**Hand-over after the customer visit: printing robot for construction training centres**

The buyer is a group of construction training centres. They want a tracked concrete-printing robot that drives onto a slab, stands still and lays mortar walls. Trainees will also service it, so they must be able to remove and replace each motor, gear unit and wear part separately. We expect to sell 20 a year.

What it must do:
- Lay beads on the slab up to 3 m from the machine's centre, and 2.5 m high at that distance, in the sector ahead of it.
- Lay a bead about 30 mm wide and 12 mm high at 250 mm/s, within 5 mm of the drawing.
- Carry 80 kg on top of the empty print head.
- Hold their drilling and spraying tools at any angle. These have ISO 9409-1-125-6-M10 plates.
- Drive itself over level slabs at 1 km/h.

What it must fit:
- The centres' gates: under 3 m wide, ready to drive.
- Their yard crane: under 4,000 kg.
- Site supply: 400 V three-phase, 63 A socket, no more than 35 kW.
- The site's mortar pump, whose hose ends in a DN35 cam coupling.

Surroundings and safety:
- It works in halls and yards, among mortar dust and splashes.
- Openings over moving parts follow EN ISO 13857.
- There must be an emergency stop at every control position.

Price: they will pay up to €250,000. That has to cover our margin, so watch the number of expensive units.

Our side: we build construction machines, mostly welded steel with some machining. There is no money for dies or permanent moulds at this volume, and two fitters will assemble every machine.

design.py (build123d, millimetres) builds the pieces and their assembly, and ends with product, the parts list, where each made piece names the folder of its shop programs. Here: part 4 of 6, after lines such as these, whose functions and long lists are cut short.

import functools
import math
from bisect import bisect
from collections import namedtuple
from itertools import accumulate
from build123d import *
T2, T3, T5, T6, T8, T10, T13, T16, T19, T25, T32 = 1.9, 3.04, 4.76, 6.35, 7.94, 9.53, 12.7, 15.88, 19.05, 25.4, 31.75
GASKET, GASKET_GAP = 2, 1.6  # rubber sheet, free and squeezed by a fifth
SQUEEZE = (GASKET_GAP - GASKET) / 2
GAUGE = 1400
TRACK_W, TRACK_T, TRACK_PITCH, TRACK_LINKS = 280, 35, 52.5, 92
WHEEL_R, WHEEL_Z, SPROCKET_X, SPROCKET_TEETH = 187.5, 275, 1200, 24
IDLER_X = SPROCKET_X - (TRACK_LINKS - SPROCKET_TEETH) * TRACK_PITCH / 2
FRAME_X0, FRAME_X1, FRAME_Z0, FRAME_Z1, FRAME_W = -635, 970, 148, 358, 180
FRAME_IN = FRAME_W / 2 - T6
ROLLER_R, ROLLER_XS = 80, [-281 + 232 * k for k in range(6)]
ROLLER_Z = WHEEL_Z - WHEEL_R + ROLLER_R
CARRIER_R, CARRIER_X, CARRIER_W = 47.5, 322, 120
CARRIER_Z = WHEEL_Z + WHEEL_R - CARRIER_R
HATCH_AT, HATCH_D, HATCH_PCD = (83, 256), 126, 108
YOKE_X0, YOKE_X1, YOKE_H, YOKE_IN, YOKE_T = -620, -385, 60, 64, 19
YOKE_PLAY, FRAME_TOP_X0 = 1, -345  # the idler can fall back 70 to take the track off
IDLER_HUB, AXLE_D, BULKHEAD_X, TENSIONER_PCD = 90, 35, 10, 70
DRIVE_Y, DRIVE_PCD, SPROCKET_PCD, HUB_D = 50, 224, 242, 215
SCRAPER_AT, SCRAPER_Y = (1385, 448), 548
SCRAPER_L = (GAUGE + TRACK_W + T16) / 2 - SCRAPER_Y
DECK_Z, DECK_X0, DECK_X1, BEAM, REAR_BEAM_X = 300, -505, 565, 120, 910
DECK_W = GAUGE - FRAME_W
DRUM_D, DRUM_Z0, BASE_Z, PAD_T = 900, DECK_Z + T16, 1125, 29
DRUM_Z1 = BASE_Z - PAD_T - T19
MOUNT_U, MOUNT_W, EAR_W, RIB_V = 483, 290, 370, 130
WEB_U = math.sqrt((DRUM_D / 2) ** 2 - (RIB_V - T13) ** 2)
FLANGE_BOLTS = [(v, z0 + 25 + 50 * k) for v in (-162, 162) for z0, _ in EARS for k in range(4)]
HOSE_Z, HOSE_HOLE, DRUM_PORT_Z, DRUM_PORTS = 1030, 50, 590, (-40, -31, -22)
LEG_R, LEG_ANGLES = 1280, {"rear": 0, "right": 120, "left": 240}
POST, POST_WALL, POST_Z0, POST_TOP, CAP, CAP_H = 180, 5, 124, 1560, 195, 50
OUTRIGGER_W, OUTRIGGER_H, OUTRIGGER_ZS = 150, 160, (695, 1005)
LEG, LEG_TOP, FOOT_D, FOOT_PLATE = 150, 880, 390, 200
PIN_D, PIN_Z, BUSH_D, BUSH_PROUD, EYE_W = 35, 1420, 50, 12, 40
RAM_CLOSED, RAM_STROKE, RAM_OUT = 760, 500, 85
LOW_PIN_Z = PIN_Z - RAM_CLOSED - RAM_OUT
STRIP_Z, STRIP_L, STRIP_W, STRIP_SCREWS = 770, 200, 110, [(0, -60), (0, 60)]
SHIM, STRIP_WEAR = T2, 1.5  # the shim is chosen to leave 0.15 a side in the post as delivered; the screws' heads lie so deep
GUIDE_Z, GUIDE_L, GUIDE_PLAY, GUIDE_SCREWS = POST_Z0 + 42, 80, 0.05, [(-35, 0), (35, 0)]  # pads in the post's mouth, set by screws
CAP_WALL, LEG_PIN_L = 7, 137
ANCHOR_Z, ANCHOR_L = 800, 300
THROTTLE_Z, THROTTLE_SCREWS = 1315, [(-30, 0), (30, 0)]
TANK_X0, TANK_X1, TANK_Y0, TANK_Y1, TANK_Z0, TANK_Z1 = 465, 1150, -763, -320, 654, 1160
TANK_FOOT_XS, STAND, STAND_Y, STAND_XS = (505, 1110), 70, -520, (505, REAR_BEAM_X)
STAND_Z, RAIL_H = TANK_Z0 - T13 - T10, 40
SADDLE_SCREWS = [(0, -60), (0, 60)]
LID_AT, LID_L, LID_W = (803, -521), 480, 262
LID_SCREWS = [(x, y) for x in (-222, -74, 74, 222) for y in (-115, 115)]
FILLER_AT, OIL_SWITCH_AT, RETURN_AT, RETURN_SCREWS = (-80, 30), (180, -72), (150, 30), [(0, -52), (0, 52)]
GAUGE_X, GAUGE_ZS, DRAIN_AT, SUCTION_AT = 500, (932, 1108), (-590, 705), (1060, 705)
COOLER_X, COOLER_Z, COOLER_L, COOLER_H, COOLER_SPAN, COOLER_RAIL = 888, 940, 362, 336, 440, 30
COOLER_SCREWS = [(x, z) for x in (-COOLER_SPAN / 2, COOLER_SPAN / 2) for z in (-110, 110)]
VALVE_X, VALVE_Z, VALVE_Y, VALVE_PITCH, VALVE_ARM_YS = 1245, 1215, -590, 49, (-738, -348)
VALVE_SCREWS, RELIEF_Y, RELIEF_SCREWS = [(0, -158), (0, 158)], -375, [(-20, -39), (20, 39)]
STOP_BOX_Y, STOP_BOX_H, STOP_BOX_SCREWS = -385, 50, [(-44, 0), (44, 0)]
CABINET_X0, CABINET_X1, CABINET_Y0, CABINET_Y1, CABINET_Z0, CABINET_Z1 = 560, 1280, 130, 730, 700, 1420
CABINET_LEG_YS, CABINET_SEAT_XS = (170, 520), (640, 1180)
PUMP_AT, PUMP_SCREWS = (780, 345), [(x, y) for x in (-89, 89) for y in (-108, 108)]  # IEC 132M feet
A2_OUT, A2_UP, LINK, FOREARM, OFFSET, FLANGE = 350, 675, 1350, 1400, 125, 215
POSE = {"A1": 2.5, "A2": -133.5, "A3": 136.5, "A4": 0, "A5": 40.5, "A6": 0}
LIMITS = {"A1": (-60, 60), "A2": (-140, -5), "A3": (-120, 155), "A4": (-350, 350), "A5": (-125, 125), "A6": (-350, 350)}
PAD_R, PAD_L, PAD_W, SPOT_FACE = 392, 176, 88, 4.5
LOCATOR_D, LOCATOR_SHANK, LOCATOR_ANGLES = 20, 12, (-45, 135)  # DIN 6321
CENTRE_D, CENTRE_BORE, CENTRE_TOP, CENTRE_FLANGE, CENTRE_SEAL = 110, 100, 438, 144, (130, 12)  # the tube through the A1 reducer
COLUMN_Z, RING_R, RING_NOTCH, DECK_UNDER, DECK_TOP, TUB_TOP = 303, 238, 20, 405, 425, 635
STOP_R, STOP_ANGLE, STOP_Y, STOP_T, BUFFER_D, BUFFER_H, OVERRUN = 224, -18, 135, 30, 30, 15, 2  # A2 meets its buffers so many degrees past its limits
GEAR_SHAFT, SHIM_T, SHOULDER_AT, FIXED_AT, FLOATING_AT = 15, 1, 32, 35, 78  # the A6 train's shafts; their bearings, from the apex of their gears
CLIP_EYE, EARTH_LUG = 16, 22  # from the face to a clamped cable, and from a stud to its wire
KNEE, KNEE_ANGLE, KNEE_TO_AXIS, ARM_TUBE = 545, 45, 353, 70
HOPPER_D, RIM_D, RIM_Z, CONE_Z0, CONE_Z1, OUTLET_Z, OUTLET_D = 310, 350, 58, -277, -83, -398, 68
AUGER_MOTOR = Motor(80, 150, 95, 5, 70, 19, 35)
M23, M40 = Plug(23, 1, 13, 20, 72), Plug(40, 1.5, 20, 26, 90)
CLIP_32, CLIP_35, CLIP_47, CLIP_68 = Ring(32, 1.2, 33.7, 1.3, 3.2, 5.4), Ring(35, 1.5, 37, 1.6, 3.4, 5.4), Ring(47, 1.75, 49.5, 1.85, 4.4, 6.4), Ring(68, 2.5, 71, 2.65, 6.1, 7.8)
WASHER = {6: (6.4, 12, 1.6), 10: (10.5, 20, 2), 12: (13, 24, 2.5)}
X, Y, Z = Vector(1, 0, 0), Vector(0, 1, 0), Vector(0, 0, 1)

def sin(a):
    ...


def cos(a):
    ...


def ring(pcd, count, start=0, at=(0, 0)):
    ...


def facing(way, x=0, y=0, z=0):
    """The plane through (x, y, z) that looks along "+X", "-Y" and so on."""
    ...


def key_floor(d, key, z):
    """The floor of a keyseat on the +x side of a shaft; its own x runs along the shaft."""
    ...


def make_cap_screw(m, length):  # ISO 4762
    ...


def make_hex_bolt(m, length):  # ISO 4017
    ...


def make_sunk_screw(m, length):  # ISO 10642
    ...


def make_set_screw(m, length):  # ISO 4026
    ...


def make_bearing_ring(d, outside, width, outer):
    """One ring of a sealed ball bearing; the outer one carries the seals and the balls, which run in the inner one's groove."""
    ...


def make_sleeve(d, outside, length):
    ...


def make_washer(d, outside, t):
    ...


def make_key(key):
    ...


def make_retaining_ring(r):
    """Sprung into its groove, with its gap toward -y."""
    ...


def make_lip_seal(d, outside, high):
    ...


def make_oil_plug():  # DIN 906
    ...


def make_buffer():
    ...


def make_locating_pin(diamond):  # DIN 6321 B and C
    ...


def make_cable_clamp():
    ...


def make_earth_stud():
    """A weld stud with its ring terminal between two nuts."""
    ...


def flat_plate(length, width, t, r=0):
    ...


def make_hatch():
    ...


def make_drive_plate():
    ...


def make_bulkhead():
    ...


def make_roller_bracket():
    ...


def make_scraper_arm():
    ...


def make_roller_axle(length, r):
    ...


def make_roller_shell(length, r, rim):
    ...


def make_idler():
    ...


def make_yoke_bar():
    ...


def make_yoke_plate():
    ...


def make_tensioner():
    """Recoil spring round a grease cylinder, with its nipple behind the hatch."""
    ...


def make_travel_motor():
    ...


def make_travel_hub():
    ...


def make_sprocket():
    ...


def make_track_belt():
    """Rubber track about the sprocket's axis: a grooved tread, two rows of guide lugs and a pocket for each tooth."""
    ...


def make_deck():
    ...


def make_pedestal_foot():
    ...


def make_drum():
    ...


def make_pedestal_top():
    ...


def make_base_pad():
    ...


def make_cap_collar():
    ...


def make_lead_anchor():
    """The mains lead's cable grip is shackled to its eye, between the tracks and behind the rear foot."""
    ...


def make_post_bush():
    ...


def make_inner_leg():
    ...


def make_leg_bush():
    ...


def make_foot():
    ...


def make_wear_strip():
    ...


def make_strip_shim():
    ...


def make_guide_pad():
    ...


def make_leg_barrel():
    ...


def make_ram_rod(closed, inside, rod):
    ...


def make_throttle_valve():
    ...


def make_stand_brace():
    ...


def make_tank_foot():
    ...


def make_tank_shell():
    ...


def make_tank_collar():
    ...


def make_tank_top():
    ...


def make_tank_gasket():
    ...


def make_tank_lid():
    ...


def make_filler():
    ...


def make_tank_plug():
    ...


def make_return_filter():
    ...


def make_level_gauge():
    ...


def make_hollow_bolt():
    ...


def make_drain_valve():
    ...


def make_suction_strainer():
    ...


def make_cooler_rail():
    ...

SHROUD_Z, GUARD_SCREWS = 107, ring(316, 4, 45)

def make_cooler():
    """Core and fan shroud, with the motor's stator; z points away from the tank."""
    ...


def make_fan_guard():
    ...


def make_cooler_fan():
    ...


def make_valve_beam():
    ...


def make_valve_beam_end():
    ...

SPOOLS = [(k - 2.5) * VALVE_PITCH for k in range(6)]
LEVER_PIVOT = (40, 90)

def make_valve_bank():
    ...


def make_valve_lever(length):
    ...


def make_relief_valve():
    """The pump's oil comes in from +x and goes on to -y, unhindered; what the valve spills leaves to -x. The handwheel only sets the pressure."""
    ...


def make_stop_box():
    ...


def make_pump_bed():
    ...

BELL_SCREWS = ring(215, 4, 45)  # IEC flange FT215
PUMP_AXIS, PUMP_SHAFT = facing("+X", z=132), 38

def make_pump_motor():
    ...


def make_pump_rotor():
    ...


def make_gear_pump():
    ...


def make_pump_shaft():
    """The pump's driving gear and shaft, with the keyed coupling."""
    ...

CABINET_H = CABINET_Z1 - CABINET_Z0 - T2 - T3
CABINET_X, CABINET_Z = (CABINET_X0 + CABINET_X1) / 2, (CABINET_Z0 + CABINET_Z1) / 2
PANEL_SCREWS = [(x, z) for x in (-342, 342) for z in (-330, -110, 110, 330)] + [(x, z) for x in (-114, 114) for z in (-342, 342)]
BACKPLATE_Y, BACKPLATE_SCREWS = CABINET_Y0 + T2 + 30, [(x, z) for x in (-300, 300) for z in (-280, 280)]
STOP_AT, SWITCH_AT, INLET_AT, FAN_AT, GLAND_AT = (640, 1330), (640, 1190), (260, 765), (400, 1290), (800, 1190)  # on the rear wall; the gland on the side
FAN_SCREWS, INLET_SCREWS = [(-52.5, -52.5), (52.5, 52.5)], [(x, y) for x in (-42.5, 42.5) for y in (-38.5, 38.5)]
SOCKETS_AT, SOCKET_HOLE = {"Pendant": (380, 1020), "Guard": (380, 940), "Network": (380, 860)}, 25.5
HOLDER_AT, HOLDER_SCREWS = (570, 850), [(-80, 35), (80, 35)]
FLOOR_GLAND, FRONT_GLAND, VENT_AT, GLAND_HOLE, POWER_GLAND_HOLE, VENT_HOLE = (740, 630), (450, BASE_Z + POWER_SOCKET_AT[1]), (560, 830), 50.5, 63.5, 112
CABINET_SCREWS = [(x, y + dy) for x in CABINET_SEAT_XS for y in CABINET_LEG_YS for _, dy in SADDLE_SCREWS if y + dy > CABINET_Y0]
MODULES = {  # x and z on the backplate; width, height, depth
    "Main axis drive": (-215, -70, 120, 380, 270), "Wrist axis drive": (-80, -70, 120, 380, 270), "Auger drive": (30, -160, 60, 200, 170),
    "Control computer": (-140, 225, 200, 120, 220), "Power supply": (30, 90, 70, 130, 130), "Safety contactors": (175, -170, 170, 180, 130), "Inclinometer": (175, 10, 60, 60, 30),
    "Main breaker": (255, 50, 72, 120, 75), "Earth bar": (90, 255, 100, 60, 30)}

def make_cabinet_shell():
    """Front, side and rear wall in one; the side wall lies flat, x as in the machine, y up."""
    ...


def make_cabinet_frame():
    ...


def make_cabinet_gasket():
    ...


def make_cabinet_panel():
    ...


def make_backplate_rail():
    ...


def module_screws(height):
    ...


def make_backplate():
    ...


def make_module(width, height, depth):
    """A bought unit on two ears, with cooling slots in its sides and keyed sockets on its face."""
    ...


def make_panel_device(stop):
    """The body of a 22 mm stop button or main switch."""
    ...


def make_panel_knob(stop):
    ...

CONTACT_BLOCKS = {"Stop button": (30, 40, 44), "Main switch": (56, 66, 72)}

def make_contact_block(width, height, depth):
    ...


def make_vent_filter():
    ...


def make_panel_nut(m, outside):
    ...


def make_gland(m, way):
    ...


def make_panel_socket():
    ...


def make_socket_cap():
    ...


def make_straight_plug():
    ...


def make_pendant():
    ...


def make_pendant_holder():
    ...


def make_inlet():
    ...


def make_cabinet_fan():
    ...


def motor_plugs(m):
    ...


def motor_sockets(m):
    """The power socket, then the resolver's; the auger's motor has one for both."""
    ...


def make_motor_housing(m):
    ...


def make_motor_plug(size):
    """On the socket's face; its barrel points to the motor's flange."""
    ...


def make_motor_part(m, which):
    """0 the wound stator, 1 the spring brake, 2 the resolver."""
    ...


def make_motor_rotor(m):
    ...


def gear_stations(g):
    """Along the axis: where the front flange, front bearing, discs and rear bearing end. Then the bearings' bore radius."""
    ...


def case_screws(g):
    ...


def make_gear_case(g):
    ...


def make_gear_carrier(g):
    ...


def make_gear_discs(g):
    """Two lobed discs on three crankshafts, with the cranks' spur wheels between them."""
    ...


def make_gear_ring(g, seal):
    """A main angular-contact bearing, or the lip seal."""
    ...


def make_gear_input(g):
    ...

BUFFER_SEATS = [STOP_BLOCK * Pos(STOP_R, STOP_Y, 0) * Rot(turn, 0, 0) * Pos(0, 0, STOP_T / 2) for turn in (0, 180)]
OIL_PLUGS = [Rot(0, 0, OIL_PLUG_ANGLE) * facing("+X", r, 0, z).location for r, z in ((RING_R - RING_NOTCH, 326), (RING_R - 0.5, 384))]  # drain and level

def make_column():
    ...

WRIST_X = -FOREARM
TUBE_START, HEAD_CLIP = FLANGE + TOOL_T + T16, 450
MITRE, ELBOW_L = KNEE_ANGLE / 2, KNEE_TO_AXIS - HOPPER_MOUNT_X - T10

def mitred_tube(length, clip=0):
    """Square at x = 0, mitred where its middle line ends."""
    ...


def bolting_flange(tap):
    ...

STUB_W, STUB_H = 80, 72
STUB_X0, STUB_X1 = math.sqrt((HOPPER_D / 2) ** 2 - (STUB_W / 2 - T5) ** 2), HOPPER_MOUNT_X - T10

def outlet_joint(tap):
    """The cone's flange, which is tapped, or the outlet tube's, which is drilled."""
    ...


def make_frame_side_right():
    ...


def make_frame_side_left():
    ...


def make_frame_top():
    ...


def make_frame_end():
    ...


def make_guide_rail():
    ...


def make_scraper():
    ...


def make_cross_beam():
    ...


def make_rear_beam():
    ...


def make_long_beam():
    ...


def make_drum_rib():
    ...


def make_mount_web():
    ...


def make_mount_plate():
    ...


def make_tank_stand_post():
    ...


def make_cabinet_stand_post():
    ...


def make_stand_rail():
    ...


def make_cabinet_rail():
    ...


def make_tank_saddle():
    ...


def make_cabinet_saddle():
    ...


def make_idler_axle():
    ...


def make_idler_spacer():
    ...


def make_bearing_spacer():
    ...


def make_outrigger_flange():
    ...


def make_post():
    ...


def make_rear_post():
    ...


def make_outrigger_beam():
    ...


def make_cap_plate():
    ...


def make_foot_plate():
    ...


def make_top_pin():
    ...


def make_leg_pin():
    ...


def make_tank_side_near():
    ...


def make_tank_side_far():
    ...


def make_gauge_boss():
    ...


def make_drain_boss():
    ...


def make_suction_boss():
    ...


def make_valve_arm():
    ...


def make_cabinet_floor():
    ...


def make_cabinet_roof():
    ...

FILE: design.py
def make_head_tube():
    return mitred_tube(KNEE - TUBE_START, HEAD_CLIP - TUBE_START)


def make_head_elbow():
    return mitred_tube(ELBOW_L)


def make_hopper_flange():
    return bolting_flange(False)


def make_stub_cheek():
    return flat_plate(STUB_X1 - STUB_X0, STUB_H, T5)


def make_stub_flange():
    return bolting_flange(True)


def make_cone_flange():
    return outlet_joint(True)


def make_tube_flange():
    return outlet_joint(False)


def make_rim_rib():
    return flat_plate((RIM_D - HOPPER_D) / 2 - 2, 60, T5)


# ======================================================================== How it goes together
PIECES, SHAPES, COPIES, BODIES, JOINS, JOINTS, COUPLES, DRIVES, STEPS = {}, {}, {}, {"frame": []}, [], [], [], [], [[]]
GREY, BLUE, PALE = "#303033 paint", "#3f9bd8 paint", "#e9e9e6 paint"
S355, S235, IRON, A356, INOX, NYLON = "structural steel S355", "mild steel S235", "ductile iron", "aluminium A356", "stainless steel 304", "PA12"
HOME = Location()


def made(name, make, material=S355, finish=GREY):
    PIECES[name] = {"folder": name.lower().replace(" ", "_"), "material": material, "finish": finish}
    SHAPES[name] = (make, ())
    return name


def bought(name, what, kg, make, *sizes, material="steel", finish=GREY, **words):
    PIECES[name] = {"bought": what, "material": material, "finish": finish, "grams": round(1000 * kg, 1), **words}
    SHAPES[name] = (make, sizes)
    return name


def place(name, where, body="frame"):
    COPIES.setdefault(name, []).append(where.location if isinstance(where, Plane) else where)
    copy = f"{name}-{len(COPIES[name])}"
    BODIES.setdefault(body, []).append(copy)
    return copy


def point(where, x=0, y=0, z=0):
    return [round(v, 3) for v in (where * Pos(x, y, z)).position]


def way(where, x=0, y=0, z=0):
    return [round(v, 6) for v in (where * Pos(x, y, z)).position - where.position]


def at(frame, plane):
    return frame * plane.location


def put(copies, direction=None, travel=100, **words):
    step = {"put": [copies] if isinstance(copies, str) else list(copies), **words}
    if direction and STEPS[-1]:
        step.update({"from": list(direction), "travel": travel})
    STEPS[-1].append(step)
    return copies


def join(kind, copy, *others):
    JOINS.extend([copy, other, kind] for other in others)


def weld(name, where, onto, direction, travel=100, body="frame"):
    """Puts one piece in place and MIG-welds it to those named."""
    copy = put(place(name, where, body), direction, travel)
    join("weld", copy, *onto)
    return copy


def begin():
    STEPS.append([])


def finish(name, direction=None, travel=100, **words):
    """Ends a sub-assembly and puts it in place."""
    steps = STEPS.pop()
    STEPS[-1].append({"group": name, "steps": steps})
    put("@" + name, direction, travel, **words)


# Screws of M8 and over are class 12.9 (the hexagon bolts 10.9), tightened by torque on clean faces; all screws get medium threadlocker.
# On aluminium their heads bear on washers of 300 HV; the M12 screws there are tightened to 55 kN, which is 190 MPa under the washer.
SCREWS = {"ISO4762": ("Cap screw", make_cap_screw), "ISO4017": ("Hex bolt", make_hex_bolt), "ISO10642": ("Sunk screw", make_sunk_screw), "ISO4026": ("Set screw", make_set_screw)}


def screws(m, length, where, spots=((0, 0),), body="frame", standard="ISO4762", then=(), outward=0, washers=False):
    """Screws whose heads, or washers, bear on the xy plane of where. They come in by the moves in then, or each from so far outward of their circle."""
    if washers:
        name = f"Washer M{m}"
        PIECES[name], SHAPES[name] = {"bought": f"ISO7089 M{m}", "finish": "zinc steel"}, (make_washer, WASHER[m])
        put([place(name, where * Pos(x, y, 0), body) for x, y in spots], way(where, z=1), length)
        where = where * Pos(0, 0, WASHER[m][2])
    kind, make = SCREWS[standard]
    name = f"{kind} M{m}x{length}"
    PIECES[name], SHAPES[name] = {"bought": f"{standard} M{m}x{length}", "finish": "blackened steel"}, (make, (m, length))
    fitted, lift = [place(name, where * Pos(x, y, 0), body) for x, y in spots], way(where, z=length + (5 if outward else 4))
    if outward:
        for copy, spot in zip(fitted, spots):
            put(copy, path=[lift, way(where, *(Vector(spot).normalized() * outward))])
    elif then:
        put(fitted, path=[lift, *map(list, then)])
    else:
        put(fitted, way(where, z=1), length + 4)


def circlip(r, where, host, body, *moves):
    """A retaining ring that bears on the xy plane of where, lies on its +z side, and comes in by those moves."""
    kind = "snap ring SW" if not r.lug else "shaft circlip DIN 471" if r.groove < r.seat else "bore circlip DIN 472"
    name = bought(f"{kind.split(' SW')[0].split(' DIN')[0].capitalize()} {r.seat}", f"{kind} {r.seat} x {r.t}, groove {r.groove} x {r.slot}", 2.2e-5 * r.seat * r.back * r.t, make_retaining_ring, r, material="spring steel", finish="blackened steel", flexible=True)
    join("snap", put(place(name, where, body), path=[list(move) for move in moves]), host)


def fit_key(key, d, where, z, body, *then):
    """Into the keyseat on the +x side of a shaft."""
    name = bought(f"Key {key.b}x{key.length}", f"parallel key DIN6885 A {key.b} x {key.b} x {key.length}, steel C45", 7.3e-6 * key.b ** 2 * key.length, make_key, key, material="steel C45", finish="steel")
    put(place(name, where * key_floor(d, key, z), body), path=[way(where, x=key.sunk + 0.5 if then else 30), *map(list, then)])


def shim(where, body, move):
    """Its thickness is chosen at assembly, in steps of 0.1, for the tooth pattern or to take up the end play."""
    name = bought("Shim ring", f"shim ring {GEAR_SHAFT} x 21 x {SHIM_T}, steel, DIN 988", 0.0013, make_washer, GEAR_SHAFT + 0.05, 21, SHIM_T, finish="steel")
    put(place(name, where, body), path=[list(move)])


def joint(name, on, moves, where, kind="hinge", span=None, **words):
    JOINTS.append({"name": name, "type": kind, "on": on, "moves": moves, "at": point(where), "axis": way(where, z=1), **({"range": list(span)} if span else {}), **words})


def grommet(hole, length, where, host, body="frame"):
    """A rubber sleeve that lines a cable's hole; it is pushed in against the z of where."""
    name = bought(f"Grommet {hole}x{length}", f"ribbed rubber sleeve grommet for a {hole} mm hole, cut {length} long", 9e-6 * hole * length, make_sleeve, hole - 5, hole + 0.6, length, material="rubber EPDM", finish="black rubber")
    join("press", put(place(name, where, body), way(where, z=1), length + 5), host)


def cable_clamp(where, body):
    name = bought("Cable clamp", "steel cable clamp with rubber insert, for a 10 and a 5 mm cable, stud M10x1", 0.04, make_cable_clamp, finish="blackened steel")
    put(place(name, where, body), way(where, z=1), 12)


def earth_stud(where, host):
    """Returns the place where its wire ends."""
    weld(bought("Earth stud", "M6 weld stud with ring terminal, two nuts and toothed washer", 0.012, make_earth_stud, finish="zinc steel"), where, [host], way(where, z=1), 20)
    return where * Pos(EARTH_LUG, 0, 7.25)


def bearing(size, d, outside, width, where, inner_body, outer_body):
    kg = 4.6e-6 * (outside ** 2 - d ** 2) * width
    what = f"BEARING {size}" if size == 6002 else f"sealed ball bearing {size}, {d} x {outside} x {width}"
    return [place(bought(f"Bearing {size} {('inner', 'outer')[k]} ring", what, kg * (0.3, 0.7)[k], make_bearing_ring, d, outside, width, k, finish="steel"), where, body) for k, body in enumerate((inner_body, outer_body))]


def motor(kind, m, what, kg, where, body, rotor_body):
    parts = [place(bought(f"{kind} motor housing", what, 0.29 * kg, make_motor_housing, m, material="aluminium", finish="#3a3636 paint"), where, body),
             place(bought(f"{kind} motor rotor", what, 0.27 * kg, make_motor_rotor, m, finish="steel"), where, rotor_body)]
    for k, (part, share, look) in enumerate((("stator", 0.38, "copper"), ("brake", 0.045, "blackened steel"), ("resolver", 0.015, "brass"))):
        if part != "brake" or m is not AUGER_MOTOR:
            parts.append(place(bought(f"{kind} motor {part}", what, share * kg, make_motor_part, m, k, finish=look), where, body))
    return parts


def plugs(m, where, body):
    fitted = []
    for face, size in zip(motor_sockets(m), motor_plugs(m)):
        what = f"keyed right-angle plug M{size.thread}x{size.pitch} with cord grip, 630 V {70 if size is M40 else 30} A"
        name, look = ("Auger plug", "#3a3636 paint") if m is AUGER_MOTOR else (f"Motor plug M{size.thread}", BLUE)
        fitted.append(place(bought(name, what, 0.42 if size is M40 else 0.14, make_motor_plug, size, material="aluminium", finish=look), at(where, face), body))
    put(fitted, way(where, y=1), 10)


PANEL_DEVICES = {"Stop button": "latching mushroom stop switch, 22 mm mounting, 40 mm head, twist release, 2 NC contacts", "Main switch": "rotary main switch 3 x 63 A 400 V, 22 mm mounting"}


def panel_device(name, seat, body):
    what, stop = PANEL_DEVICES[name], name == "Stop button"
    parts = put([place(bought(f"{name} body", what, 0.06, make_panel_device, stop, material="PA6", finish="yellow plastic"), seat),
                 place(bought(f"{name} knob", what, 0.015, make_panel_knob, stop, material="PA6", finish="red plastic"), seat, body)], way(seat, z=1), 60)
    joint(body, "frame", body, seat, "slide" if stop else "hinge", (-4.8, 0) if stop else (0, 90), holds_by=parts)


def panel_socket(name, what, seat, wall, *then):
    put(place(bought(name, f"keyed panel socket M23 for a 25 mm hole, IP67, {what}", 0.07, make_panel_socket, material="brass", finish="zinc steel"), seat), way(seat, z=1), 20)
    nut = bought("Socket nut", "lock nut M25x1.5", 0.012, make_panel_nut, 25, 35, material="brass", finish="zinc steel")
    put(place(nut, seat * Pos(0, 0, -wall)), path=[way(seat, z=-16), *map(list, then)])


def straight_plug(seat):
    put(place(bought("Straight plug", "keyed straight plug M23x1 with cord grip, 17 poles, IP67", 0.11, make_straight_plug, material="aluminium"), seat), way(seat, z=1), 20)


def reducer(axis, g, what, kg, where, carrier_body, case_body, input_body, input_at=None):
    a, _, c, _, _ = gear_stations(g)
    name = f"{axis} reducer"
    main = bought(f"{name} main bearing", what, 0.018 * kg, make_gear_ring, g, False, finish="steel")
    return [place(bought(f"{name} case", what, 0.33 * kg, make_gear_case, g, finish=BLUE), where, case_body),
            place(bought(f"{name} carrier", what, 0.47 * kg, make_gear_carrier, g, finish="steel"), where, carrier_body),
            place(bought(f"{name} input", what, 0.02 * kg, make_gear_input, g, finish="steel"), input_at or where, input_body),
            place(bought(f"{name} discs", what, 0.143 * kg, make_gear_discs, g, finish="steel"), where, carrier_body),
            place(main, where * Pos(0, 0, a), case_body), place(main, where * Pos(0, 0, c), case_body),
            place(bought(f"{name} seal", what, 0.001 * kg, make_gear_ring, g, True, material="rubber NBR", finish="black rubber"), where, case_body)]


UPRIGHT = Rot(0, -90, 0)  # stands a tube on its end
ACROSS = Rot(0, 0, 90)


def plate_y(y, t):
    """For a plate drawn in (x, z), centred on y."""
    return Plane.XZ.offset(-y - t / 2).location


def plate_x(x):
    """For a plate drawn in (y, z), from x rearward."""
    return Plane.YZ.offset(x).location


# ---- Chassis weldment
SIDES = {"left": -1, "right": 1}
FRAME_SIDES = {1: made("Frame side right", make_frame_side_right, material=S235), -1: made("Frame side left", make_frame_side_left, material=S235)}
made("Frame top", make_frame_top)
made("Frame end", make_frame_end)
made("Guide rail", make_guide_rail)
made("Drive plate", make_drive_plate), made("Bulkhead", make_bulkhead), made("Roller bracket", make_roller_bracket)
made("Scraper arm", make_scraper_arm), made("Scraper", make_scraper)
made("Cross beam", make_cross_beam), made("Rear beam", make_rear_beam)
made("Long beam", make_long_beam)
BEAM_Z = DECK_Z - T10 - BEAM / 2
begin()
cross = [put(place("Cross beam", Pos(DECK_X0 + BEAM / 2, -DECK_W / 2, BEAM_Z) * ACROSS))]
longs = [weld("Long beam", Pos(DECK_X0 + BEAM, y, BEAM_Z), cross, Z) for y in (-380, 380)]
cross.append(weld("Cross beam", Pos(DECK_X1 - BEAM / 2, -DECK_W / 2, BEAM_Z) * ACROSS, longs, X))
deck = weld(made("Deck", make_deck), Pos(0, 0, DECK_Z - T10), cross + longs, Z)
inner_sides = []
for side, s in SIDES.items():
    track = Pos(0, s * GAUGE / 2, 0)
    begin()
    walls = {}
    for hand in (1, -1):
        begin()
        walls[hand] = put(place(FRAME_SIDES[hand], track * plate_y(hand * FRAME_W / 2, 0)))
        for z in (WHEEL_Z - YOKE_H / 2 - YOKE_PLAY - T13, WHEEL_Z + YOKE_H / 2 + YOKE_PLAY):
            weld("Guide rail", track * Pos(FRAME_X0 + 110, hand * (FRAME_IN - 14), z), [walls[hand]], Y * -hand)
        if hand > 0:
            bulkhead = weld("Bulkhead", track * plate_x(BULKHEAD_X), [walls[hand]], -Y)
        finish(f"{side} frame wall {hand}", Y * hand, 150)
    join("weld", bulkhead, walls[-1])
    weld("Frame top", track * Pos((FRAME_X1 + FRAME_TOP_X0) / 2, 0, FRAME_Z1), walls.values(), Z)
    end = weld("Frame end", track * plate_x(FRAME_X1) * Pos(0, 256, 0), walls.values(), X)
    weld("Drive plate", track * plate_y(-s * (DRIVE_Y + T19 / 2), T19), [end], X)
    for hand in (1, -1):
        weld("Roller bracket", track * Pos(CARRIER_X, 0, 0) * plate_y(hand * (CARRIER_W + T13) / 2, T13), [walls[hand]], Z)
    inner_sides.append(walls[-s])
    finish(f"{side} track frame", Y * s, 200)
    join("weld", walls[-s], *cross)
rear_beam = weld("Rear beam", Pos(REAR_BEAM_X, -DECK_W / 2, DECK_Z - 50) * ACROSS, inner_sides, Z, 200)
for s in SIDES.values():
    arm = weld("Scraper arm", plate_y(s * SCRAPER_Y, T16), [rear_beam], X)
    weld("Scraper", Pos(SCRAPER_AT[0], s * (GAUGE + TRACK_W - SCRAPER_L) / 2, SCRAPER_AT[1] - T16), [arm], Z)

# ---- Pedestal, on the deck
foot = weld(made("Pedestal foot", make_pedestal_foot), Pos(0, 0, DECK_Z), [deck], Z)
drum = weld(made("Drum", make_drum), HOME, [foot], Z)
made("Drum rib", make_drum_rib)
RIB_R = math.sqrt((DRUM_D / 2 - T13) ** 2 - (T10 / 2) ** 2)
for angle in range(45, 360, 90):  # under the arm's feet
    weld("Drum rib", Rot(0, 0, angle) * plate_y(0, T10) * Pos(RIB_R - 55, (DRUM_Z0 + DRUM_Z1) / 2, 0), [drum, foot], Z, 800)
made("Mount web", make_mount_web), made("Mount plate", make_mount_plate)
for angle in LEG_ANGLES.values():
    leg = Rot(0, 0, angle)
    webs = [weld("Mount web", leg * plate_y(v * (RIB_V - T13 / 2), T13) * Pos((MOUNT_U + WEB_U) / 2, (DRUM_Z0 + DRUM_Z1) / 2, 0), [drum, foot], way(leg, x=1)) for v in (-1, 1)]
    weld("Mount plate", leg * plate_x(MOUNT_U), webs + [foot], way(leg, x=1))
top = weld(made("Pedestal top", make_pedestal_top), Pos(0, 0, DRUM_Z1), [drum], Z)
pads = {angle % 360: weld(made("Base pad", make_base_pad), Rot(0, 0, angle) * Pos(0, 0, BASE_Z - PAD_T), [top], Z) for angle in range(45, 360, 90)}

# ---- Stands for the tank, the cabinet and the pump
made("Tank stand post", make_tank_stand_post), made("Cabinet stand post", make_cabinet_stand_post)
made("Stand rail", make_stand_rail), made("Cabinet rail", make_cabinet_rail), made("Stand brace", make_stand_brace)
made("Tank saddle", make_tank_saddle), made("Cabinet saddle", make_cabinet_saddle)
BRACE = 260 * sin(45)
bed = weld(made("Pump bed", make_pump_bed), Pos(*PUMP_AT, DECK_Z), [rear_beam, deck], Z)
chassis_earth = earth_stud(Pos(PUMP_AT[0] - 20, 520, DECK_Z + T13), bed)
for y, z in [(STAND_Y, STAND_Z)] + [(y, CABINET_Z0 - T10) for y in CABINET_LEG_YS]:
    if y == STAND_Y:
        xs, posts = STAND_XS, [weld("Tank stand post", Pos(x, y, DECK_Z) * UPRIGHT, [under], Z) for x, under in zip(STAND_XS, (deck, rear_beam))]
    else:
        xs = (CABINET_SEAT_XS[0], REAR_BEAM_X)
        posts = [weld("Cabinet stand post", Pos(x, y, DECK_Z + T13) * UPRIGHT, [bed], Z) for x in xs]
    beam = weld("Stand rail" if y == STAND_Y else "Cabinet rail", Pos(xs[0] - STAND / 2, y, z - RAIL_H / 2), posts, Z)
    weld("Stand brace", Pos(REAR_BEAM_X + STAND / 2, y, z - RAIL_H - BRACE) * Rot(0, -45, 0) * Pos(0, 0, 15), [posts[1], beam], X)
    for x in TANK_FOOT_XS if y == STAND_Y else CABINET_SEAT_XS:
        weld("Tank saddle" if y == STAND_Y else "Cabinet saddle", Pos(x, y, z), [beam], Z)
finish("chassis", Z, 100)
for angle, name, form in zip(LOCATOR_ANGLES, ("Round locating pin", "Diamond locating pin"), "BC"):
    bought(name, f"locating pin DIN 6321 {form} {LOCATOR_D} g6 x 22, hardened", 0.055, make_locating_pin, form == "C", finish="steel")
    join("press", put(place(name, Rot(0, 0, angle) * Pos(PAD_R, 0, BASE_Z)), Z, 20), pads[angle % 360])
for angle in DRUM_PORTS:
    grommet(HOSE_HOLE, 22, at(Rot(0, 0, angle), facing("+X", DRUM_D / 2 - T13 - 5, 0, DRUM_PORT_Z)), drum)

# ---- Running gear
made("Idler", make_idler, material=IRON), made("Idler axle", make_idler_axle, material="steel C45", finish="steel")
made("Idler spacer", make_idler_spacer, material=S235, finish="zinc steel")
made("Bearing spacer", make_bearing_spacer, material=S235, finish="zinc steel")
made("Yoke bar", make_yoke_bar, material="steel C45", finish="blackened steel"), made("Yoke plate", make_yoke_plate)
made("Sprocket", make_sprocket, material="wear steel 450 HB"), made("Hatch", make_hatch, material=S235, finish="#9a9a90 paint")
bought("Track tensioner", "track tensioner for 4 t: recoil spring and grease cylinder with nipple", 11, make_tensioner)
DRIVE = "hydraulic travel drive for 4 t: piston motor 36/18 cm3 that shifts by its load, 45:1 planetary gearbox, spring brake, face seal, 4 kN m at 180 bar"
bought("Travel motor", DRIVE, 28, make_travel_motor), bought("Travel hub", DRIVE, 18, make_travel_hub)
bought("Track belt", "rubber track 280 x 52.5 x 92, steel cords and bars", 75, make_track_belt, material="rubber NR", finish="#2c2c2f rubber")
for kind, length, r, rim, kg in (("Bottom roller", 2 * FRAME_IN, 17, ROLLER_R, 8), ("Carrier roller", CARRIER_W, 12, CARRIER_R, 2.1)):
    what = f"sealed track {kind.lower()}, {2 * rim:g} across, oil-filled"
    bought(f"{kind} axle", what, 0.15 * kg, make_roller_axle, length, r, finish="steel"), bought(f"{kind} shell", what, 0.85 * kg, make_roller_shell, length, r, rim)
for side, s in SIDES.items():
    track = Pos(0, s * GAUGE / 2, 0)
    hub, idler = at(track, facing("-Y", IDLER_X, 0, WHEEL_Z)), f"{side} idler"
    begin()
    wheel = put(place("Idler", hub, idler))
    put(place("Bearing spacer", hub * Pos(0, 0, 17 - IDLER_HUB / 2)), -Y, 80)
    for turn in (0, 180):
        end = hub * Rot(turn, 0, 0)
        rings = put(bearing(6207, AXLE_D, 72, 17, end * Pos(0, 0, IDLER_HUB / 2 - 17), "frame", idler), way(end, z=1), 30)
        join("press", rings[1], wheel)
    put(place("Idler axle", hub), -Y, 180)
    for turn in (0, 180):
        end = hub * Rot(turn, 0, 0)
        put(place("Idler spacer", end * Pos(0, 0, IDLER_HUB / 2)), way(end, z=1), 50)
        put(place("Yoke bar", end * Pos(0, 0, YOKE_IN + YOKE_T / 2)), way(end, z=1), 40)
    begin()
    yoke = track * plate_x(YOKE_X1) * Pos(0, WHEEL_Z, 0)
    put(place("Yoke plate", yoke))
    put(place("Track tensioner", yoke * Pos(0, 0, T16)), X, 30)
    screws(10, 30, yoke * Rot(180, 0, 0), ring(TENSIONER_PCD, 2))
    finish(f"{side} tensioner", X, 30)
    screws(8, 30, yoke * Pos(0, 0, T16), [(k * (YOKE_IN + YOKE_T / 2), z) for k in (-1, 1) for z in (-18, 18)])
    finish(f"{side} idler unit", -X, 760)
    screws(10, 25, track * plate_x(BULKHEAD_X + T13) * Pos(0, WHEEL_Z, 0), ring(TENSIONER_PCD, 2))
    joint(idler, "frame", idler, hub)
    for k, (kind, x, z, length) in enumerate([("Bottom roller", x, ROLLER_Z, FRAME_W) for x in ROLLER_XS] + [("Carrier roller", CARRIER_X, CARRIER_Z, CARRIER_W + 2 * T13)]):
        axle, roller = at(track, facing("-Y", x, 0, z)), f"{side} roller {k + 1}"
        put([place(f"{kind} axle", axle), place(f"{kind} shell", axle, roller)], Z if kind[0] == "C" else -Z, 130)
        for turn in (0, 180):
            screws(12, 25 if kind[0] == "B" else 30, axle * Rot(turn, 0, 0) * Pos(0, 0, length / 2))
        joint(roller, "frame", roller, axle)
    outward, sprocket = at(track, facing("+Y" if s > 0 else "-Y", SPROCKET_X, 0, WHEEL_Z)), f"{side} sprocket"
    unit = put([place("Travel motor", outward), place("Travel hub", outward, sprocket)], Y * s, 260)
    screws(12, 35, outward * Rot(180, 0, 0) * Pos(0, 0, DRIVE_Y + T19), ring(DRIVE_PCD, 8, 22.5), then=[Y * -s * 120, X * 400])
    teeth = put(place("Sprocket", outward, sprocket), Y * s, 150)
    screws(12, 35, outward * Pos(0, 0, T19 / 2), ring(SPROCKET_PCD, 8), sprocket)
    cover = at(track, facing("+Y" if s > 0 else "-Y", HATCH_AT[0], s * FRAME_W / 2, HATCH_AT[1]))
    put(place("Hatch", cover), Y * s, 20)
    screws(5, 10, cover * Pos(0, 0, T5), ring(HATCH_PCD, 2), standard="ISO10642")
    belt = put(place("Track belt", at(track, facing("-Y", SPROCKET_X, 0, WHEEL_Z))), in_place="wound")  # endless: it is levered over the slack idler
    joint(f"{side} track", "frame", sprocket, at(track, facing("-Y", SPROCKET_X, 0, WHEEL_Z)))
    COUPLES.append({"follows": idler, "drive": f"{side} track", "between": [wheel, teeth], "belt": belt})
    DRIVES.append({"joint": f"{side} track", "by": unit, "rated": 3000, "peak": 4000, "speed": 105, "brake": True})  # 15 l/min each: 1.3 km/h up to 2 kN m, half of that at full torque

# ---- Outriggers
made("Outrigger flange", make_outrigger_flange), made("Post", make_post), made("Rear post", make_rear_post)
made("Outrigger beam", make_outrigger_beam)
made("Cap collar", make_cap_collar), made("Cap plate", make_cap_plate), made("Post bush", make_post_bush)
made("Inner leg", make_inner_leg), made("Foot", make_foot), made("Foot plate", make_foot_plate)
made("Leg bush", make_leg_bush), made("Guide pad", make_guide_pad, material="phenolic laminate", finish="black plastic")
made("Top pin", make_top_pin, material="alloy steel 42CrMo4", finish="blackened steel")
made("Leg pin", make_leg_pin, material="alloy steel 42CrMo4", finish="blackened steel")
made("Wear strip", make_wear_strip, material="acetal (POM)", finish="black plastic")
made("Strip shim", make_strip_shim, material="galvanised steel DX51D", finish="zinc steel")
RAM = "hydraulic cylinder 80/45 x 500, eye ends for 35 mm pins, 180 bar, with pilot-operated check valves and both ports at its head"
bought("Leg cylinder barrel", RAM, 15.4, make_leg_barrel), bought("Leg cylinder rod", RAM, 11.1, make_ram_rod, RAM_CLOSED, 80, 45, finish="chrome")
for side, angle in LEG_ANGLES.items():
    frame, leg = Rot(0, 0, angle), f"{side} leg"
    axis, out = frame * Pos(LEG_R, 0, 0), Vector(way(frame, x=1))
    begin()
    begin()
    flange = put(place("Outrigger flange", frame * plate_x(MOUNT_U + T19)))
    beams = [weld("Outrigger beam", frame * Pos(MOUNT_U + 2 * T19, 0, z), [flange], out) for z in OUTRIGGER_ZS]
    post = weld("Rear post" if side == "rear" else "Post", axis * Pos(0, 0, POST_Z0) * UPRIGHT, beams, out)
    pin_at = at(axis, facing("+X", z=PIN_Z))
    for turn in (0, 180):
        weld("Post bush", pin_at * Rot(turn, 0, 0) * Rot(0, 0, 90 - turn) * Pos(0, 0, EYE_W / 2 + 0.5), [post], out * cos(turn))
    if side == "rear":
        weld(made("Lead anchor", make_lead_anchor), axis * Pos(POST / 2, 0, ANCHOR_Z) * plate_y(0, T13), [post], out)
    finish(f"{side} outrigger frame", out, 100)
    begin()
    disc_ = put(place("Foot", axis, leg))
    plate = weld("Foot plate", axis * Pos(0, 0, T8), [disc_], Z, body=leg)
    tube = weld("Inner leg", axis * Pos(0, 0, T8 + T25) * UPRIGHT, [plate], Z, body=leg)
    low_pin = at(axis, facing("+X", z=LOW_PIN_Z))
    bushes = [weld("Leg bush", low_pin * Rot(turn, 0, 0) * Pos(0, 0, EYE_W / 2 + 0.5), [tube], out * cos(turn), body=leg) for turn in (0, 180)]
    hung = axis * Plane((0, 0, PIN_Z), x_dir=-Z, z_dir=Y).location
    ram = put([place("Leg cylinder barrel", hung), place("Leg cylinder rod", hung * Pos(RAM_OUT, 0, 0), leg)], Z, 400)
    put(place("Leg pin", low_pin, leg), out, 180)
    for turn, bush in zip((0, 180), bushes):
        circlip(CLIP_35, low_pin * Rot(turn, 0, 0) * Pos(0, 0, LEG_PIN_L / 2 + 0.2), bush, leg, out * cos(turn) * 20)
    for k in range(4):
        face = at(axis * Rot(0, 0, 90 * k), facing("+X", LEG / 2, 0, STRIP_Z))
        put(place("Strip shim", face, leg), way(face, z=1), 20)
        put(place("Wear strip", face * Pos(0, 0, SHIM), leg), way(face, z=1), 20)
        screws(5, 16, face * Pos(0, 0, SHIM + T8 - STRIP_WEAR), STRIP_SCREWS, leg, "ISO10642")
    finish(f"{side} leg unit", -Z, 1400)
    put(place("Top pin", pin_at), out, 220)
    screws(5, 8, axis * Pos(POST / 2 + BUSH_PROUD - 6, 0, PIN_Z - PIN_D / 2 - 8) * Rot(180, 0, 0), standard="ISO4026")
    for k in range(4):  # each pad is screwed up to the leg until it just slides
        face = at(axis * Rot(0, 0, 90 * k), facing("+X", LEG / 2 + GUIDE_PLAY, 0, GUIDE_Z))
        put(place("Guide pad", face), path=[list(Z * -(GUIDE_L + 4)), way(face, z=200)])
        screws(8, 8, face * Pos(0, 0, T10 + 8 * 5 / 6), GUIDE_SCREWS, standard="ISO4026")
    begin()
    collar = put(place("Cap collar", axis * Pos(0, 0, POST_TOP - T5 - CAP_H) * UPRIGHT))
    weld("Cap plate", axis * Pos(0, 0, POST_TOP - T5), [collar], Z)
    finish(f"{side} cap", Z, CAP_H + 10)
    for turn in (0, 180):
        screws(8, 8, at(axis * Rot(0, 0, turn), facing("+X", POST / 2 + 8, 0, POST_TOP - T5 - CAP_H / 2)), standard="ISO4026")
    if side == "rear":
        block_at = at(axis, facing("-X", -POST / 2, 0, THROTTLE_Z))
        put(place(bought("Throttle valve", "one-way throttle valve block G3/8, 210 bar, both ports in its back", 1.8, make_throttle_valve), block_at), -X, 30)
        screws(5, 40, block_at * Pos(0, 0, 35), THROTTLE_SCREWS)
    finish(f"{side} outrigger", path=[list(out * 20), list(Z * 110), list(out * 1000)])
    screws(12, 35, frame * plate_x(MOUNT_U + 2 * T19), FLANGE_BOLTS)
    grommet(HOSE_HOLE, 90, at(frame, facing("-X", MOUNT_U + 2 * T19 + 2, 0, HOSE_Z)), drum)
    joint(leg, "frame", leg, axis * Pos(0, 0, LOW_PIN_Z) * Rot(180, 0, 0), "slide", (-RAM_OUT, RAM_STROKE - RAM_OUT))
    DRIVES.append({"joint": leg, "by": ram, "rated": 80000, "peak": 90000, "speed": 30, "brake": True})  # what holds it is the check valve

# ---- Pump unit and tank
pump_at = Pos(*PUMP_AT, DECK_Z + T13)
begin()
INDUCTION, GEAR_PUMP = "induction motor IEC 132M, 11 kW 400 V 2900 rpm, with feet and flange", "gear pump 11 cm3 180 bar with bell housing and coupling"  # 30 l/min, 10.4 kW
pump_motor = put([place(bought("Pump motor", INDUCTION, 42, make_pump_motor, material="aluminium"), pump_at), place(bought("Pump motor rotor", INDUCTION, 18, make_pump_rotor, finish="steel"), pump_at, "pump rotor")])
pump = put([place(bought("Gear pump", GEAR_PUMP, 8, make_gear_pump, material="aluminium"), pump_at), place(bought("Gear pump shaft", GEAR_PUMP, 2, make_pump_shaft, finish="steel"), pump_at, "pump rotor")], X, 80)
joint("pump", "frame", "pump rotor", at(pump_at, PUMP_AXIS))
DRIVES.append({"joint": "pump", "by": pump_motor, "rated": 36, "peak": 80, "speed": 17400})
screws(12, 30, at(pump_at, facing("+X", 192, 0, 132)), BELL_SCREWS)
finish("pump unit", X, 800)
screws(10, 25, pump_at * Pos(0, 0, 15), PUMP_SCREWS)
begin()
begin()
shell = put(place(made("Tank shell", make_tank_shell, material=S235), Pos(0, 0, TANK_Z0)))
drain_at = Plane((TANK_X0, *DRAIN_AT), x_dir=-Y, z_dir=-X).location
weld(made("Drain boss", make_drain_boss, material=S235), drain_at, [shell], -X)
begin()
near = put(place(made("Tank side near", make_tank_side_near, material=S235), plate_y(TANK_Y0 + T5 / 2, T5)))
for z in GAUGE_ZS:
    weld(made("Gauge boss", make_gauge_boss, material=S235), at(HOME, facing("+Y", GAUGE_X, TANK_Y0 + T5, z)), [near], Y)
finish("tank side", -Y)
join("weld", near, shell)
far = weld(made("Tank side far", make_tank_side_far, material=S235), plate_y(TANK_Y1 - T5 / 2, T5), [shell], Y)
suction_at = at(HOME, facing("+Y", SUCTION_AT[0], TANK_Y1, SUCTION_AT[1]))
weld(made("Suction boss", make_suction_boss, material=S235), suction_at, [far], Y)
begin()
tank_top = put(place(made("Tank top", make_tank_top, material=S235), Pos(0, 0, TANK_Z1 - T5)))
weld(made("Tank collar", make_tank_collar, material=S235), Pos(*LID_AT, TANK_Z1 - T5 - T16), [tank_top], -Z)
finish("tank top", Z)
join("weld", tank_top, shell, near, far)
for x in TANK_FOOT_XS:
    weld(made("Tank foot", make_tank_foot, material=S235), Pos(x, STAND_Y, TANK_Z0 - T13), [shell], -Z)
for s in (-1, 1):
    weld(made("Cooler rail", make_cooler_rail, material=S235), Plane((COOLER_X + s * COOLER_SPAN / 2, TANK_Y0 - COOLER_RAIL / 2, COOLER_Z - 140), x_dir=Z, z_dir=-Y), [near], -Y)
made("Valve arm", make_valve_arm, material=S235)

arms = [weld("Valve arm", Pos(TANK_X1, y, VALVE_Z - 100), [shell], X) for y in VALVE_ARM_YS]
beam = weld(made("Valve beam", make_valve_beam, material=S235), Pos(VALVE_X, TANK_Y0 + T5, VALVE_Z - 35) * ACROSS, arms, Z)
for y, s in ((TANK_Y0 + T5 / 2, -1), (TANK_Y1 - T5 / 2, 1)):
    weld(made("Valve beam end", make_valve_beam_end, material=S235), plate_y(y, T5) * Pos(VALVE_X, VALVE_Z - 35, 0), [beam], Y * s)
finish("tank weldment", Z, 100)
lid_at = Pos(*LID_AT, TANK_Z1 + GASKET_GAP)
put(place(made("Tank gasket", make_tank_gasket, material="rubber NBR", finish="black rubber"), Pos(*LID_AT, TANK_Z1 + SQUEEZE)), Z, 20)
put(place(made("Tank lid", make_tank_lid, material=S235), lid_at), Z, 20)
lid_top = lid_at * Pos(0, 0, T16)
screws(6, 30, lid_top, LID_SCREWS, standard="ISO10642")
put(place(bought("Filler breather", "filler breather M27x1.5 with bonded seal, 10 um", 0.25, make_filler), lid_top * Pos(*FILLER_AT)), Z, 20)
put(place(bought("Oil thermometer plug", "oil temperature switch M20x1.5 with bonded seal, 180 mm probe, 70 C", 0.15, make_tank_plug), lid_top * Pos(*OIL_SWITCH_AT)), Z, 200)
put(place(bought("Return filter", "tank-top return filter G3/4 with its O-ring, a second inlet and a drain port, 25 um, 60 l/min", 1.6, make_return_filter, material="aluminium"), lid_top * Pos(*RETURN_AT)), Z, 240)
screws(8, 20, lid_top * Pos(*RETURN_AT, 12), RETURN_SCREWS)
gauge_at = at(HOME, facing("-Y", GAUGE_X, TANK_Y0, sum(GAUGE_ZS) / 2))
put(place(bought("Level gauge", "oil level gauge with its O-rings, 176 between its M10 bolts", 0.25, make_level_gauge, material="aluminium"), gauge_at), -Y, 20)
bought("Gauge bolt", "hollow bolt M10x30 with bonded seal", 0.025, make_hollow_bolt, finish="zinc steel")
put([place("Gauge bolt", gauge_at * Pos(0, z - sum(GAUGE_ZS) / 2, 14)) for z in GAUGE_ZS], -Y, 40)
put(place(bought("Drain valve", "ball valve M20x1.5 with bonded seal and lever", 0.45, make_drain_valve, material="brass"), drain_at * Pos(0, 0, T16)), -X, 20)
put(place(bought("Suction strainer", "suction strainer M27x1.5 with bonded seal and 25 mm hose tail", 0.3, make_suction_strainer), suction_at * Pos(0, 0, T16)), Y, 170)
COOLER = "air-blast oil cooler 3 kW with its fan motor, 24 V 80 W"
cooler_at = at(HOME, facing("-Y", COOLER_X, TANK_Y0 - COOLER_RAIL, COOLER_Z))
fan = put([place(bought("Oil cooler", COOLER, 9, make_cooler, material="aluminium"), cooler_at), place(bought("Cooler fan", COOLER, 0.7, make_cooler_fan, material="PA6", finish="#e4e2d8 plastic"), cooler_at, "fan")], -Y, 30)
screws(6, 10, cooler_at * Pos(0, 0, 4), COOLER_SCREWS)
put(place(bought("Fan guard", "wire finger guard for a 250 mm fan, gaps of 4 mm at most", 0.35, make_fan_guard, finish=PALE), cooler_at), -Y, 50)
screws(5, 12, cooler_at * Pos(0, 0, SHROUD_Z + 3), GUARD_SCREWS)
joint("cooler fan", "frame", "fan", cooler_at * Pos(0, 0, 80))
DRIVES.append({"joint": "cooler fan", "by": fan, "rated": 0.3, "peak": 0.5, "speed": 14400})
VALVES = "sectional valve bank, open centre, 6 spring-centred spools with levers, G1/2, 40 l/min"
bank_at = Pos(VALVE_X, VALVE_Y, VALVE_Z)
bank = [place(bought("Valve bank", VALVES, 15, make_valve_bank, material="cast iron"), bank_at)]
for k, y in enumerate(SPOOLS):
    pivot = bank_at * Pos(LEVER_PIVOT[0], y, LEVER_PIVOT[1])
    bank.append(place(bought(*(("Long lever", VALVES, 0.05, make_valve_lever, 104) if k < 4 else ("Short lever", VALVES, 0.04, make_valve_lever, 68)), finish="steel"), pivot, f"lever {k + 1}"))
    joint(f"lever {k + 1}", "frame", f"lever {k + 1}", at(pivot, facing("+Y")), span=(-15, 15), holds_by=[bank[0], bank[-1]])  # let go, it springs back to the middle
put(bank, Z, 30)
screws(8, 20, bank_at * Pos(0, 0, 12), VALVE_SCREWS)
RELIEF = "pilot-operated relief valve in a line body, G1/2, 60 l/min, its handwheel stopped at 180 bar"  # the first thing that the pump's oil meets; nothing can shut it off
put(place(bought("Relief valve", RELIEF, 3.5, make_relief_valve), Pos(VALVE_X, RELIEF_Y, VALVE_Z)), Z, 30)
screws(8, 20, Pos(VALVE_X, RELIEF_Y, VALVE_Z + 12), RELIEF_SCREWS)
stop_box_at = at(HOME, facing("+X", VALVE_X + 40, STOP_BOX_Y, VALVE_Z - 35))
put(place(bought("Stop box", "contact block 2 NC in an enclosure for a 22 mm stop button, IP66", 0.15, make_stop_box, material="PC", finish="#303033 plastic"), stop_box_at), X, 20)
screws(5, 12, stop_box_at * Pos(0, 0, 4), STOP_BOX_SCREWS)
panel_device("Stop button", stop_box_at * Pos(0, 0, STOP_BOX_H), "driver's stop button")
finish("tank", Z, 300)
for x in TANK_FOOT_XS:
    screws(10, 20, Pos(x, STAND_Y, STAND_Z) * Rot(180, 0, 0), SADDLE_SCREWS)

# ---- Cabinet
DC01 = "steel DC01"
begin()
shell = put(place(made("Cabinet shell", make_cabinet_shell, material=DC01), plate_y(CABINET_Y0, 0)))
for x in (-300, 300):
    weld(made("Backplate rail", make_backplate_rail, material=S235), Plane((CABINET_X + x, BACKPLATE_Y - 15, CABINET_Z - 310), x_dir=Z, z_dir=Y), [shell], Y)
shell_earth = earth_stud(at(HOME, facing("-X", CABINET_X1 - T2, 560, 1020)), shell)
opening = at(HOME, facing("+Y", CABINET_X, CABINET_Y1 - T2, CABINET_Z0 + T3 + CABINET_H / 2))
weld(made("Cabinet frame", make_cabinet_frame, material=S235), opening * Pos(0, 0, -T6), [shell], Y)
weld(made("Cabinet floor", make_cabinet_floor, material=DC01), Pos(0, 0, CABINET_Z0), [shell], -Z)
weld(made("Cabinet roof", make_cabinet_roof, material=DC01), Pos(0, 0, CABINET_Z1 - T2), [shell], Z)
finish("cabinet weldment", Z, 800)
screws(8, 12, Pos(0, 0, CABINET_Z0 + T3), CABINET_SCREWS, then=[Z * 40, Y * 700])
rear_wall = plate_x(CABINET_X1)
put(place(bought("Mains inlet", "appliance inlet IEC 60309 400 V 63 A, 5 poles", 0.6, make_inlet, material="PA6", finish="red plastic"), rear_wall * Pos(*INLET_AT)), X, 50)
screws(5, 8, rear_wall * Pos(*INLET_AT, -T2) * Rot(180, 0, 0), [(x, -y) for x, y in INLET_SCREWS], then=[X * -70, Z * 20, Y * 600])
for (name, spot), what in zip(SOCKETS_AT.items(), ("17 poles", "12 poles: fence, scanner and outside stop, two channels each, and the mortar pump's start", "Ethernet")):
    panel_socket(f"{name} socket", what, rear_wall * Pos(*spot), T2, X * -60, Y * 400)
holder = put(place(bought("Pendant holder", "wall holder for a teach pendant", 0.4, make_pendant_holder, material="PA6", finish="black plastic"), rear_wall * Pos(*HOLDER_AT)), X, 20)
screws(5, 8, rear_wall * Pos(*HOLDER_AT, -T2) * Rot(180, 0, 0), [(x, -y) for x, y in HOLDER_SCREWS], then=[X * -60, Y * 300])
begin()
backplate = at(HOME, facing("+Y", CABINET_X, BACKPLATE_Y, CABINET_Z)) * Rot(0, 0, 180)
put(place(made("Backplate", make_backplate, material=S235, finish="zinc steel"), backplate))
RATINGS = {"Main axis drive": ("three-axis servo drive with supply module, 400 V, 3 x 40 A peak, brake outputs, safe torque off", 11), "Wrist axis drive": ("three-axis servo drive, 400 V, 3 x 20 A peak, brake outputs, safe torque off", 8),
           "Auger drive": ("servo drive 400 V 750 W, 6 A peak, safe torque off", 1.6), "Control computer": ("robot control computer 24 V 60 W with fieldbus, safety interface and backup battery", 4),
           "Power supply": ("power supply 400 V to 24 V, 20 A", 1.5), "Safety contactors": ("safety controller with monitored reset, two 65 A contactors, pump starter with overload relay, and a breaker for each branch", 3), "Inclinometer": ("two-axis inclinometer 24 V, CAN", 0.2),
           "Main breaker": ("circuit breaker 3 x 63 A with 300 mA type B residual-current trip", 0.8), "Earth bar": ("earth terminal bar, 16 mm2, bonded through its feet", 0.2)}
for name, (x, z, width, height, depth) in MODULES.items():
    seat = backplate * Pos(x, z, T6)
    put(place(bought(name, *RATINGS[name], make_module, width, height, depth, material="aluminium", finish="#b8bcc0 paint"), seat), Y, 40)
    screws(5, 10, seat * Pos(0, 0, 3), module_screws(height))
finish("backplate", Y, 620)
screws(6, 16, backplate * Pos(0, 0, T6), BACKPLATE_SCREWS, then=[Y * 600])
put(place(bought("Cabinet fan", "axial fan 120 x 120 x 38, 24 V 6 W", 0.3, make_cabinet_fan, material="PBT-GF30", finish="black plastic"), rear_wall * Pos(*FAN_AT, -T2)), path=[[-60, 0, 0], [0, 450, 0]])
bought("Vent filter", "louvred vent with filter mat and threaded inserts for a 120 mm fan, IP54", 0.1, make_vent_filter, material="ABS", finish="#303033 plastic")
put(place("Vent filter", rear_wall * Pos(*FAN_AT)), X, 20)
screws(4, 50, rear_wall * Pos(*FAN_AT, -T2 - 38) * Rot(180, 0, 0), [(x, -y) for x, y in FAN_SCREWS], then=[Y * 450])
for name, spot, what, kg in (("Stop button", STOP_AT, "2 NC", 0.04), ("Main switch", SWITCH_AT, "3 x 63 A", 0.3)):
    seat = rear_wall * Pos(*spot)
    panel_device(name, seat, name.lower())
    contacts = bought(f"{name} contacts", f"contact block with M22 ring nut, {what}", kg, make_contact_block, *CONTACT_BLOCKS[name], material="PA6", finish="black plastic")
    put(place(contacts, seat * Pos(0, 0, -T2)), -X, 60)
PENDANT = "teach pendant 24 V 15 W with stop button, three-step enabling switch, start, reset and mode key, 15 m of cable"
pendant_at = rear_wall * Pos(*HOLDER_AT, 8.5)
join("rests", put(place(bought("Pendant", PENDANT, 1.2, make_pendant, material="PC-ABS", finish="#303033 plastic"), pendant_at), path=[list(Z * 75), list(X * 100)]), holder)
straight_plug(rear_wall * Pos(*SOCKETS_AT["Pendant"]))
for name in ("Guard", "Network"):
    put(place(bought("Socket cap", "protective screw cap M23x1, IP67", 0.02, make_socket_cap, material="aluminium"), rear_wall * Pos(*SOCKETS_AT[name])), X, 20)
vent_at = plate_x(CABINET_X0) * Pos(*VENT_AT) * Rot(0, 0, 90) * Rot(180, 0, 0)
put(place("Vent filter", vent_at), -X, 20)
screws(4, 12, vent_at * Pos(0, 0, -T2) * Rot(180, 0, 0), [(x, -y) for x, y in FAN_SCREWS], then=[X * 60, Y * 300])


def gland(m, bore_d, seat, wall, *then):
    put(place(bought(f"Cable gland M{m}", f"cable gland M{m}x1.5 with a split multi-cable insert", 0.001 * m, make_gland, m, bore_d, material="PA6", finish="black plastic"), seat), way(seat, z=1), 20)
    nut = bought(f"Gland nut M{m}", f"lock nut M{m}x1.5", 0.0001 * m, make_panel_nut, m, round(1.28 * m), material="PA6", finish="black plastic")
    put(place(nut, seat * Pos(0, 0, -wall)), path=[way(seat, z=-14), *map(list, then)])


gland(50, 38, at(HOME, facing("-Y", GLAND_AT[0], CABINET_Y0, GLAND_AT[1])), T2, Y * 620)
gland(63, 48, at(HOME, facing("-X", CABINET_X0, *FRONT_GLAND)), T2, X * 80, Y * 500)
gland(50, 38, at(HOME, facing("-Z", *FLOOR_GLAND, CABINET_Z0)), T3, Z * 40, Y * 200)
put(place(made("Cabinet gasket", make_cabinet_gasket, material="rubber NBR", finish="black rubber"), opening * Pos(0, 0, SQUEEZE)), Y, 20)
begin()
panel_at = opening * Pos(0, 0, GASKET_GAP)
panel = put(place(made("Cabinet panel", make_cabinet_panel, material=DC01), panel_at))
panel_earth = earth_stud(panel_at * Pos(-220, -260, 0) * Rot(180, 0, 0), panel)
finish("cabinet panel", Y, 30)
screws(6, 10, panel_at * Pos(0, 0, T2), PANEL_SCREWS)

BASE = Pos(0, 0, BASE_Z)
COLUMN = BASE * Rot(0, 0, POSE["A1"])
LINK_AT = COLUMN * Pos(-A2_OUT, 0, A2_UP) * Rot(0, -180 - POSE["A2"], 0)
FOREARM_AT = LINK_AT * Pos(LINK, 0, 0) * Rot(0, 180 - POSE["A3"], 0)
WRIST_AT = FOREARM_AT * Pos(WRIST_X, 0, OFFSET)
HAND_AT = WRIST_AT * Rot(0, -POSE["A5"], 0)
KNEE_AT = HAND_AT * Pos(-KNEE, 0, 0) * Rot(0, KNEE_ANGLE, 0)
HEAD_AT = KNEE_AT * Pos(-KNEE_TO_AXIS, 0, 0)
RATIOS = {"A1": 250, "A2": 265, "A3": 250, "A4": 200, "A5": 200, "A6": 150}
RATED = {"A1": (4900, 12000, 105), "A2": (6500, 15000, 101), "A3": (4400, 9300, 107), "A4": (1100, 2500, 136), "A5": (1100, 2500, 129), "A6": (600, 1500, 206)}
BIG = "brushless servomotor 5.5 kW 400 V, 30 N m, 4500 rpm at most, resolver, 24 V spring brake"
ELBOW = "brushless servomotor 4.5 kW 400 V, 22 N m, 4500 rpm at most, resolver, 24 V spring brake"
SMALL = "brushless servomotor 2.5 kW 400 V, 7.5 N m, 6000 rpm at most, resolver, 24 V spring brake"


def gear_name(axis, hollow=""):
    return f"{hollow}cycloidal reducer {RATIOS[axis]}:1, {RATED[axis][0]} N m, with main bearings and seal"


def arm_axis(axis, on, moves, where):
    joint(axis, on, moves, where, span=[limit - POSE[axis] for limit in LIMITS[axis]])


def drive(axis, parts, **words):
    DRIVES.append({"joint": axis, "by": parts[:2], **dict(zip(("rated", "peak", "speed"), RATED[axis])), "brake": True, **words})


def geared(follows, leads, ratio, first, second):
    COUPLES.append({"follows": follows, "drive": leads, "ratio": ratio, "between": [first, second], "unit": True})


def case_on_link(axis, g, kg, x, y, carrier_body, input_body, length):
    where = at(LINK_AT, facing("+Y", x, y))
    parts = put(reducer(axis, g, gear_name(axis), kg, where, carrier_body, "link arm", input_body), way(where, z=-1), g.length)
    screws(g.case_bolts[2], length, where * Pos(0, 0, g.flange[0]) * Rot(180, 0, 0), case_screws(g), "link arm")
    return parts


# ---- Base and column
begin()
begin()
column = put(place(made("Column", make_column, material=IRON, finish=BLUE), COLUMN, "column"))
seal = bought("Centre seal", f"rotary shaft seal {CENTRE_D} x {CENTRE_SEAL[0]} x {CENTRE_SEAL[1]} with dust lip, NBR", 0.07, make_lip_seal, CENTRE_D, *CENTRE_SEAL, material="rubber NBR", finish="black rubber")
join("press", put(place(seal, COLUMN * Pos(0, 0, DECK_UNDER), "column"), -Z, 150), column)
for seat in OIL_PLUGS:  # the gears run in oil up to the upper plug
    put(place(bought("Oil plug", "screw plug DIN 906 M16x1.5, sealed with thread sealant", 0.012, make_oil_plug, finish="zinc steel"), COLUMN * seat, "column"), way(COLUMN * seat, z=1), 30)
for seat in BUFFER_SEATS:
    buffer = bought("Buffer", f"rubber stop buffer {BUFFER_D} x {BUFFER_H} with M8 stud", 0.025, make_buffer, material="rubber NR", finish="black rubber")
    put(place(buffer, COLUMN * seat, "column"), way(COLUMN * seat, z=1), 30)
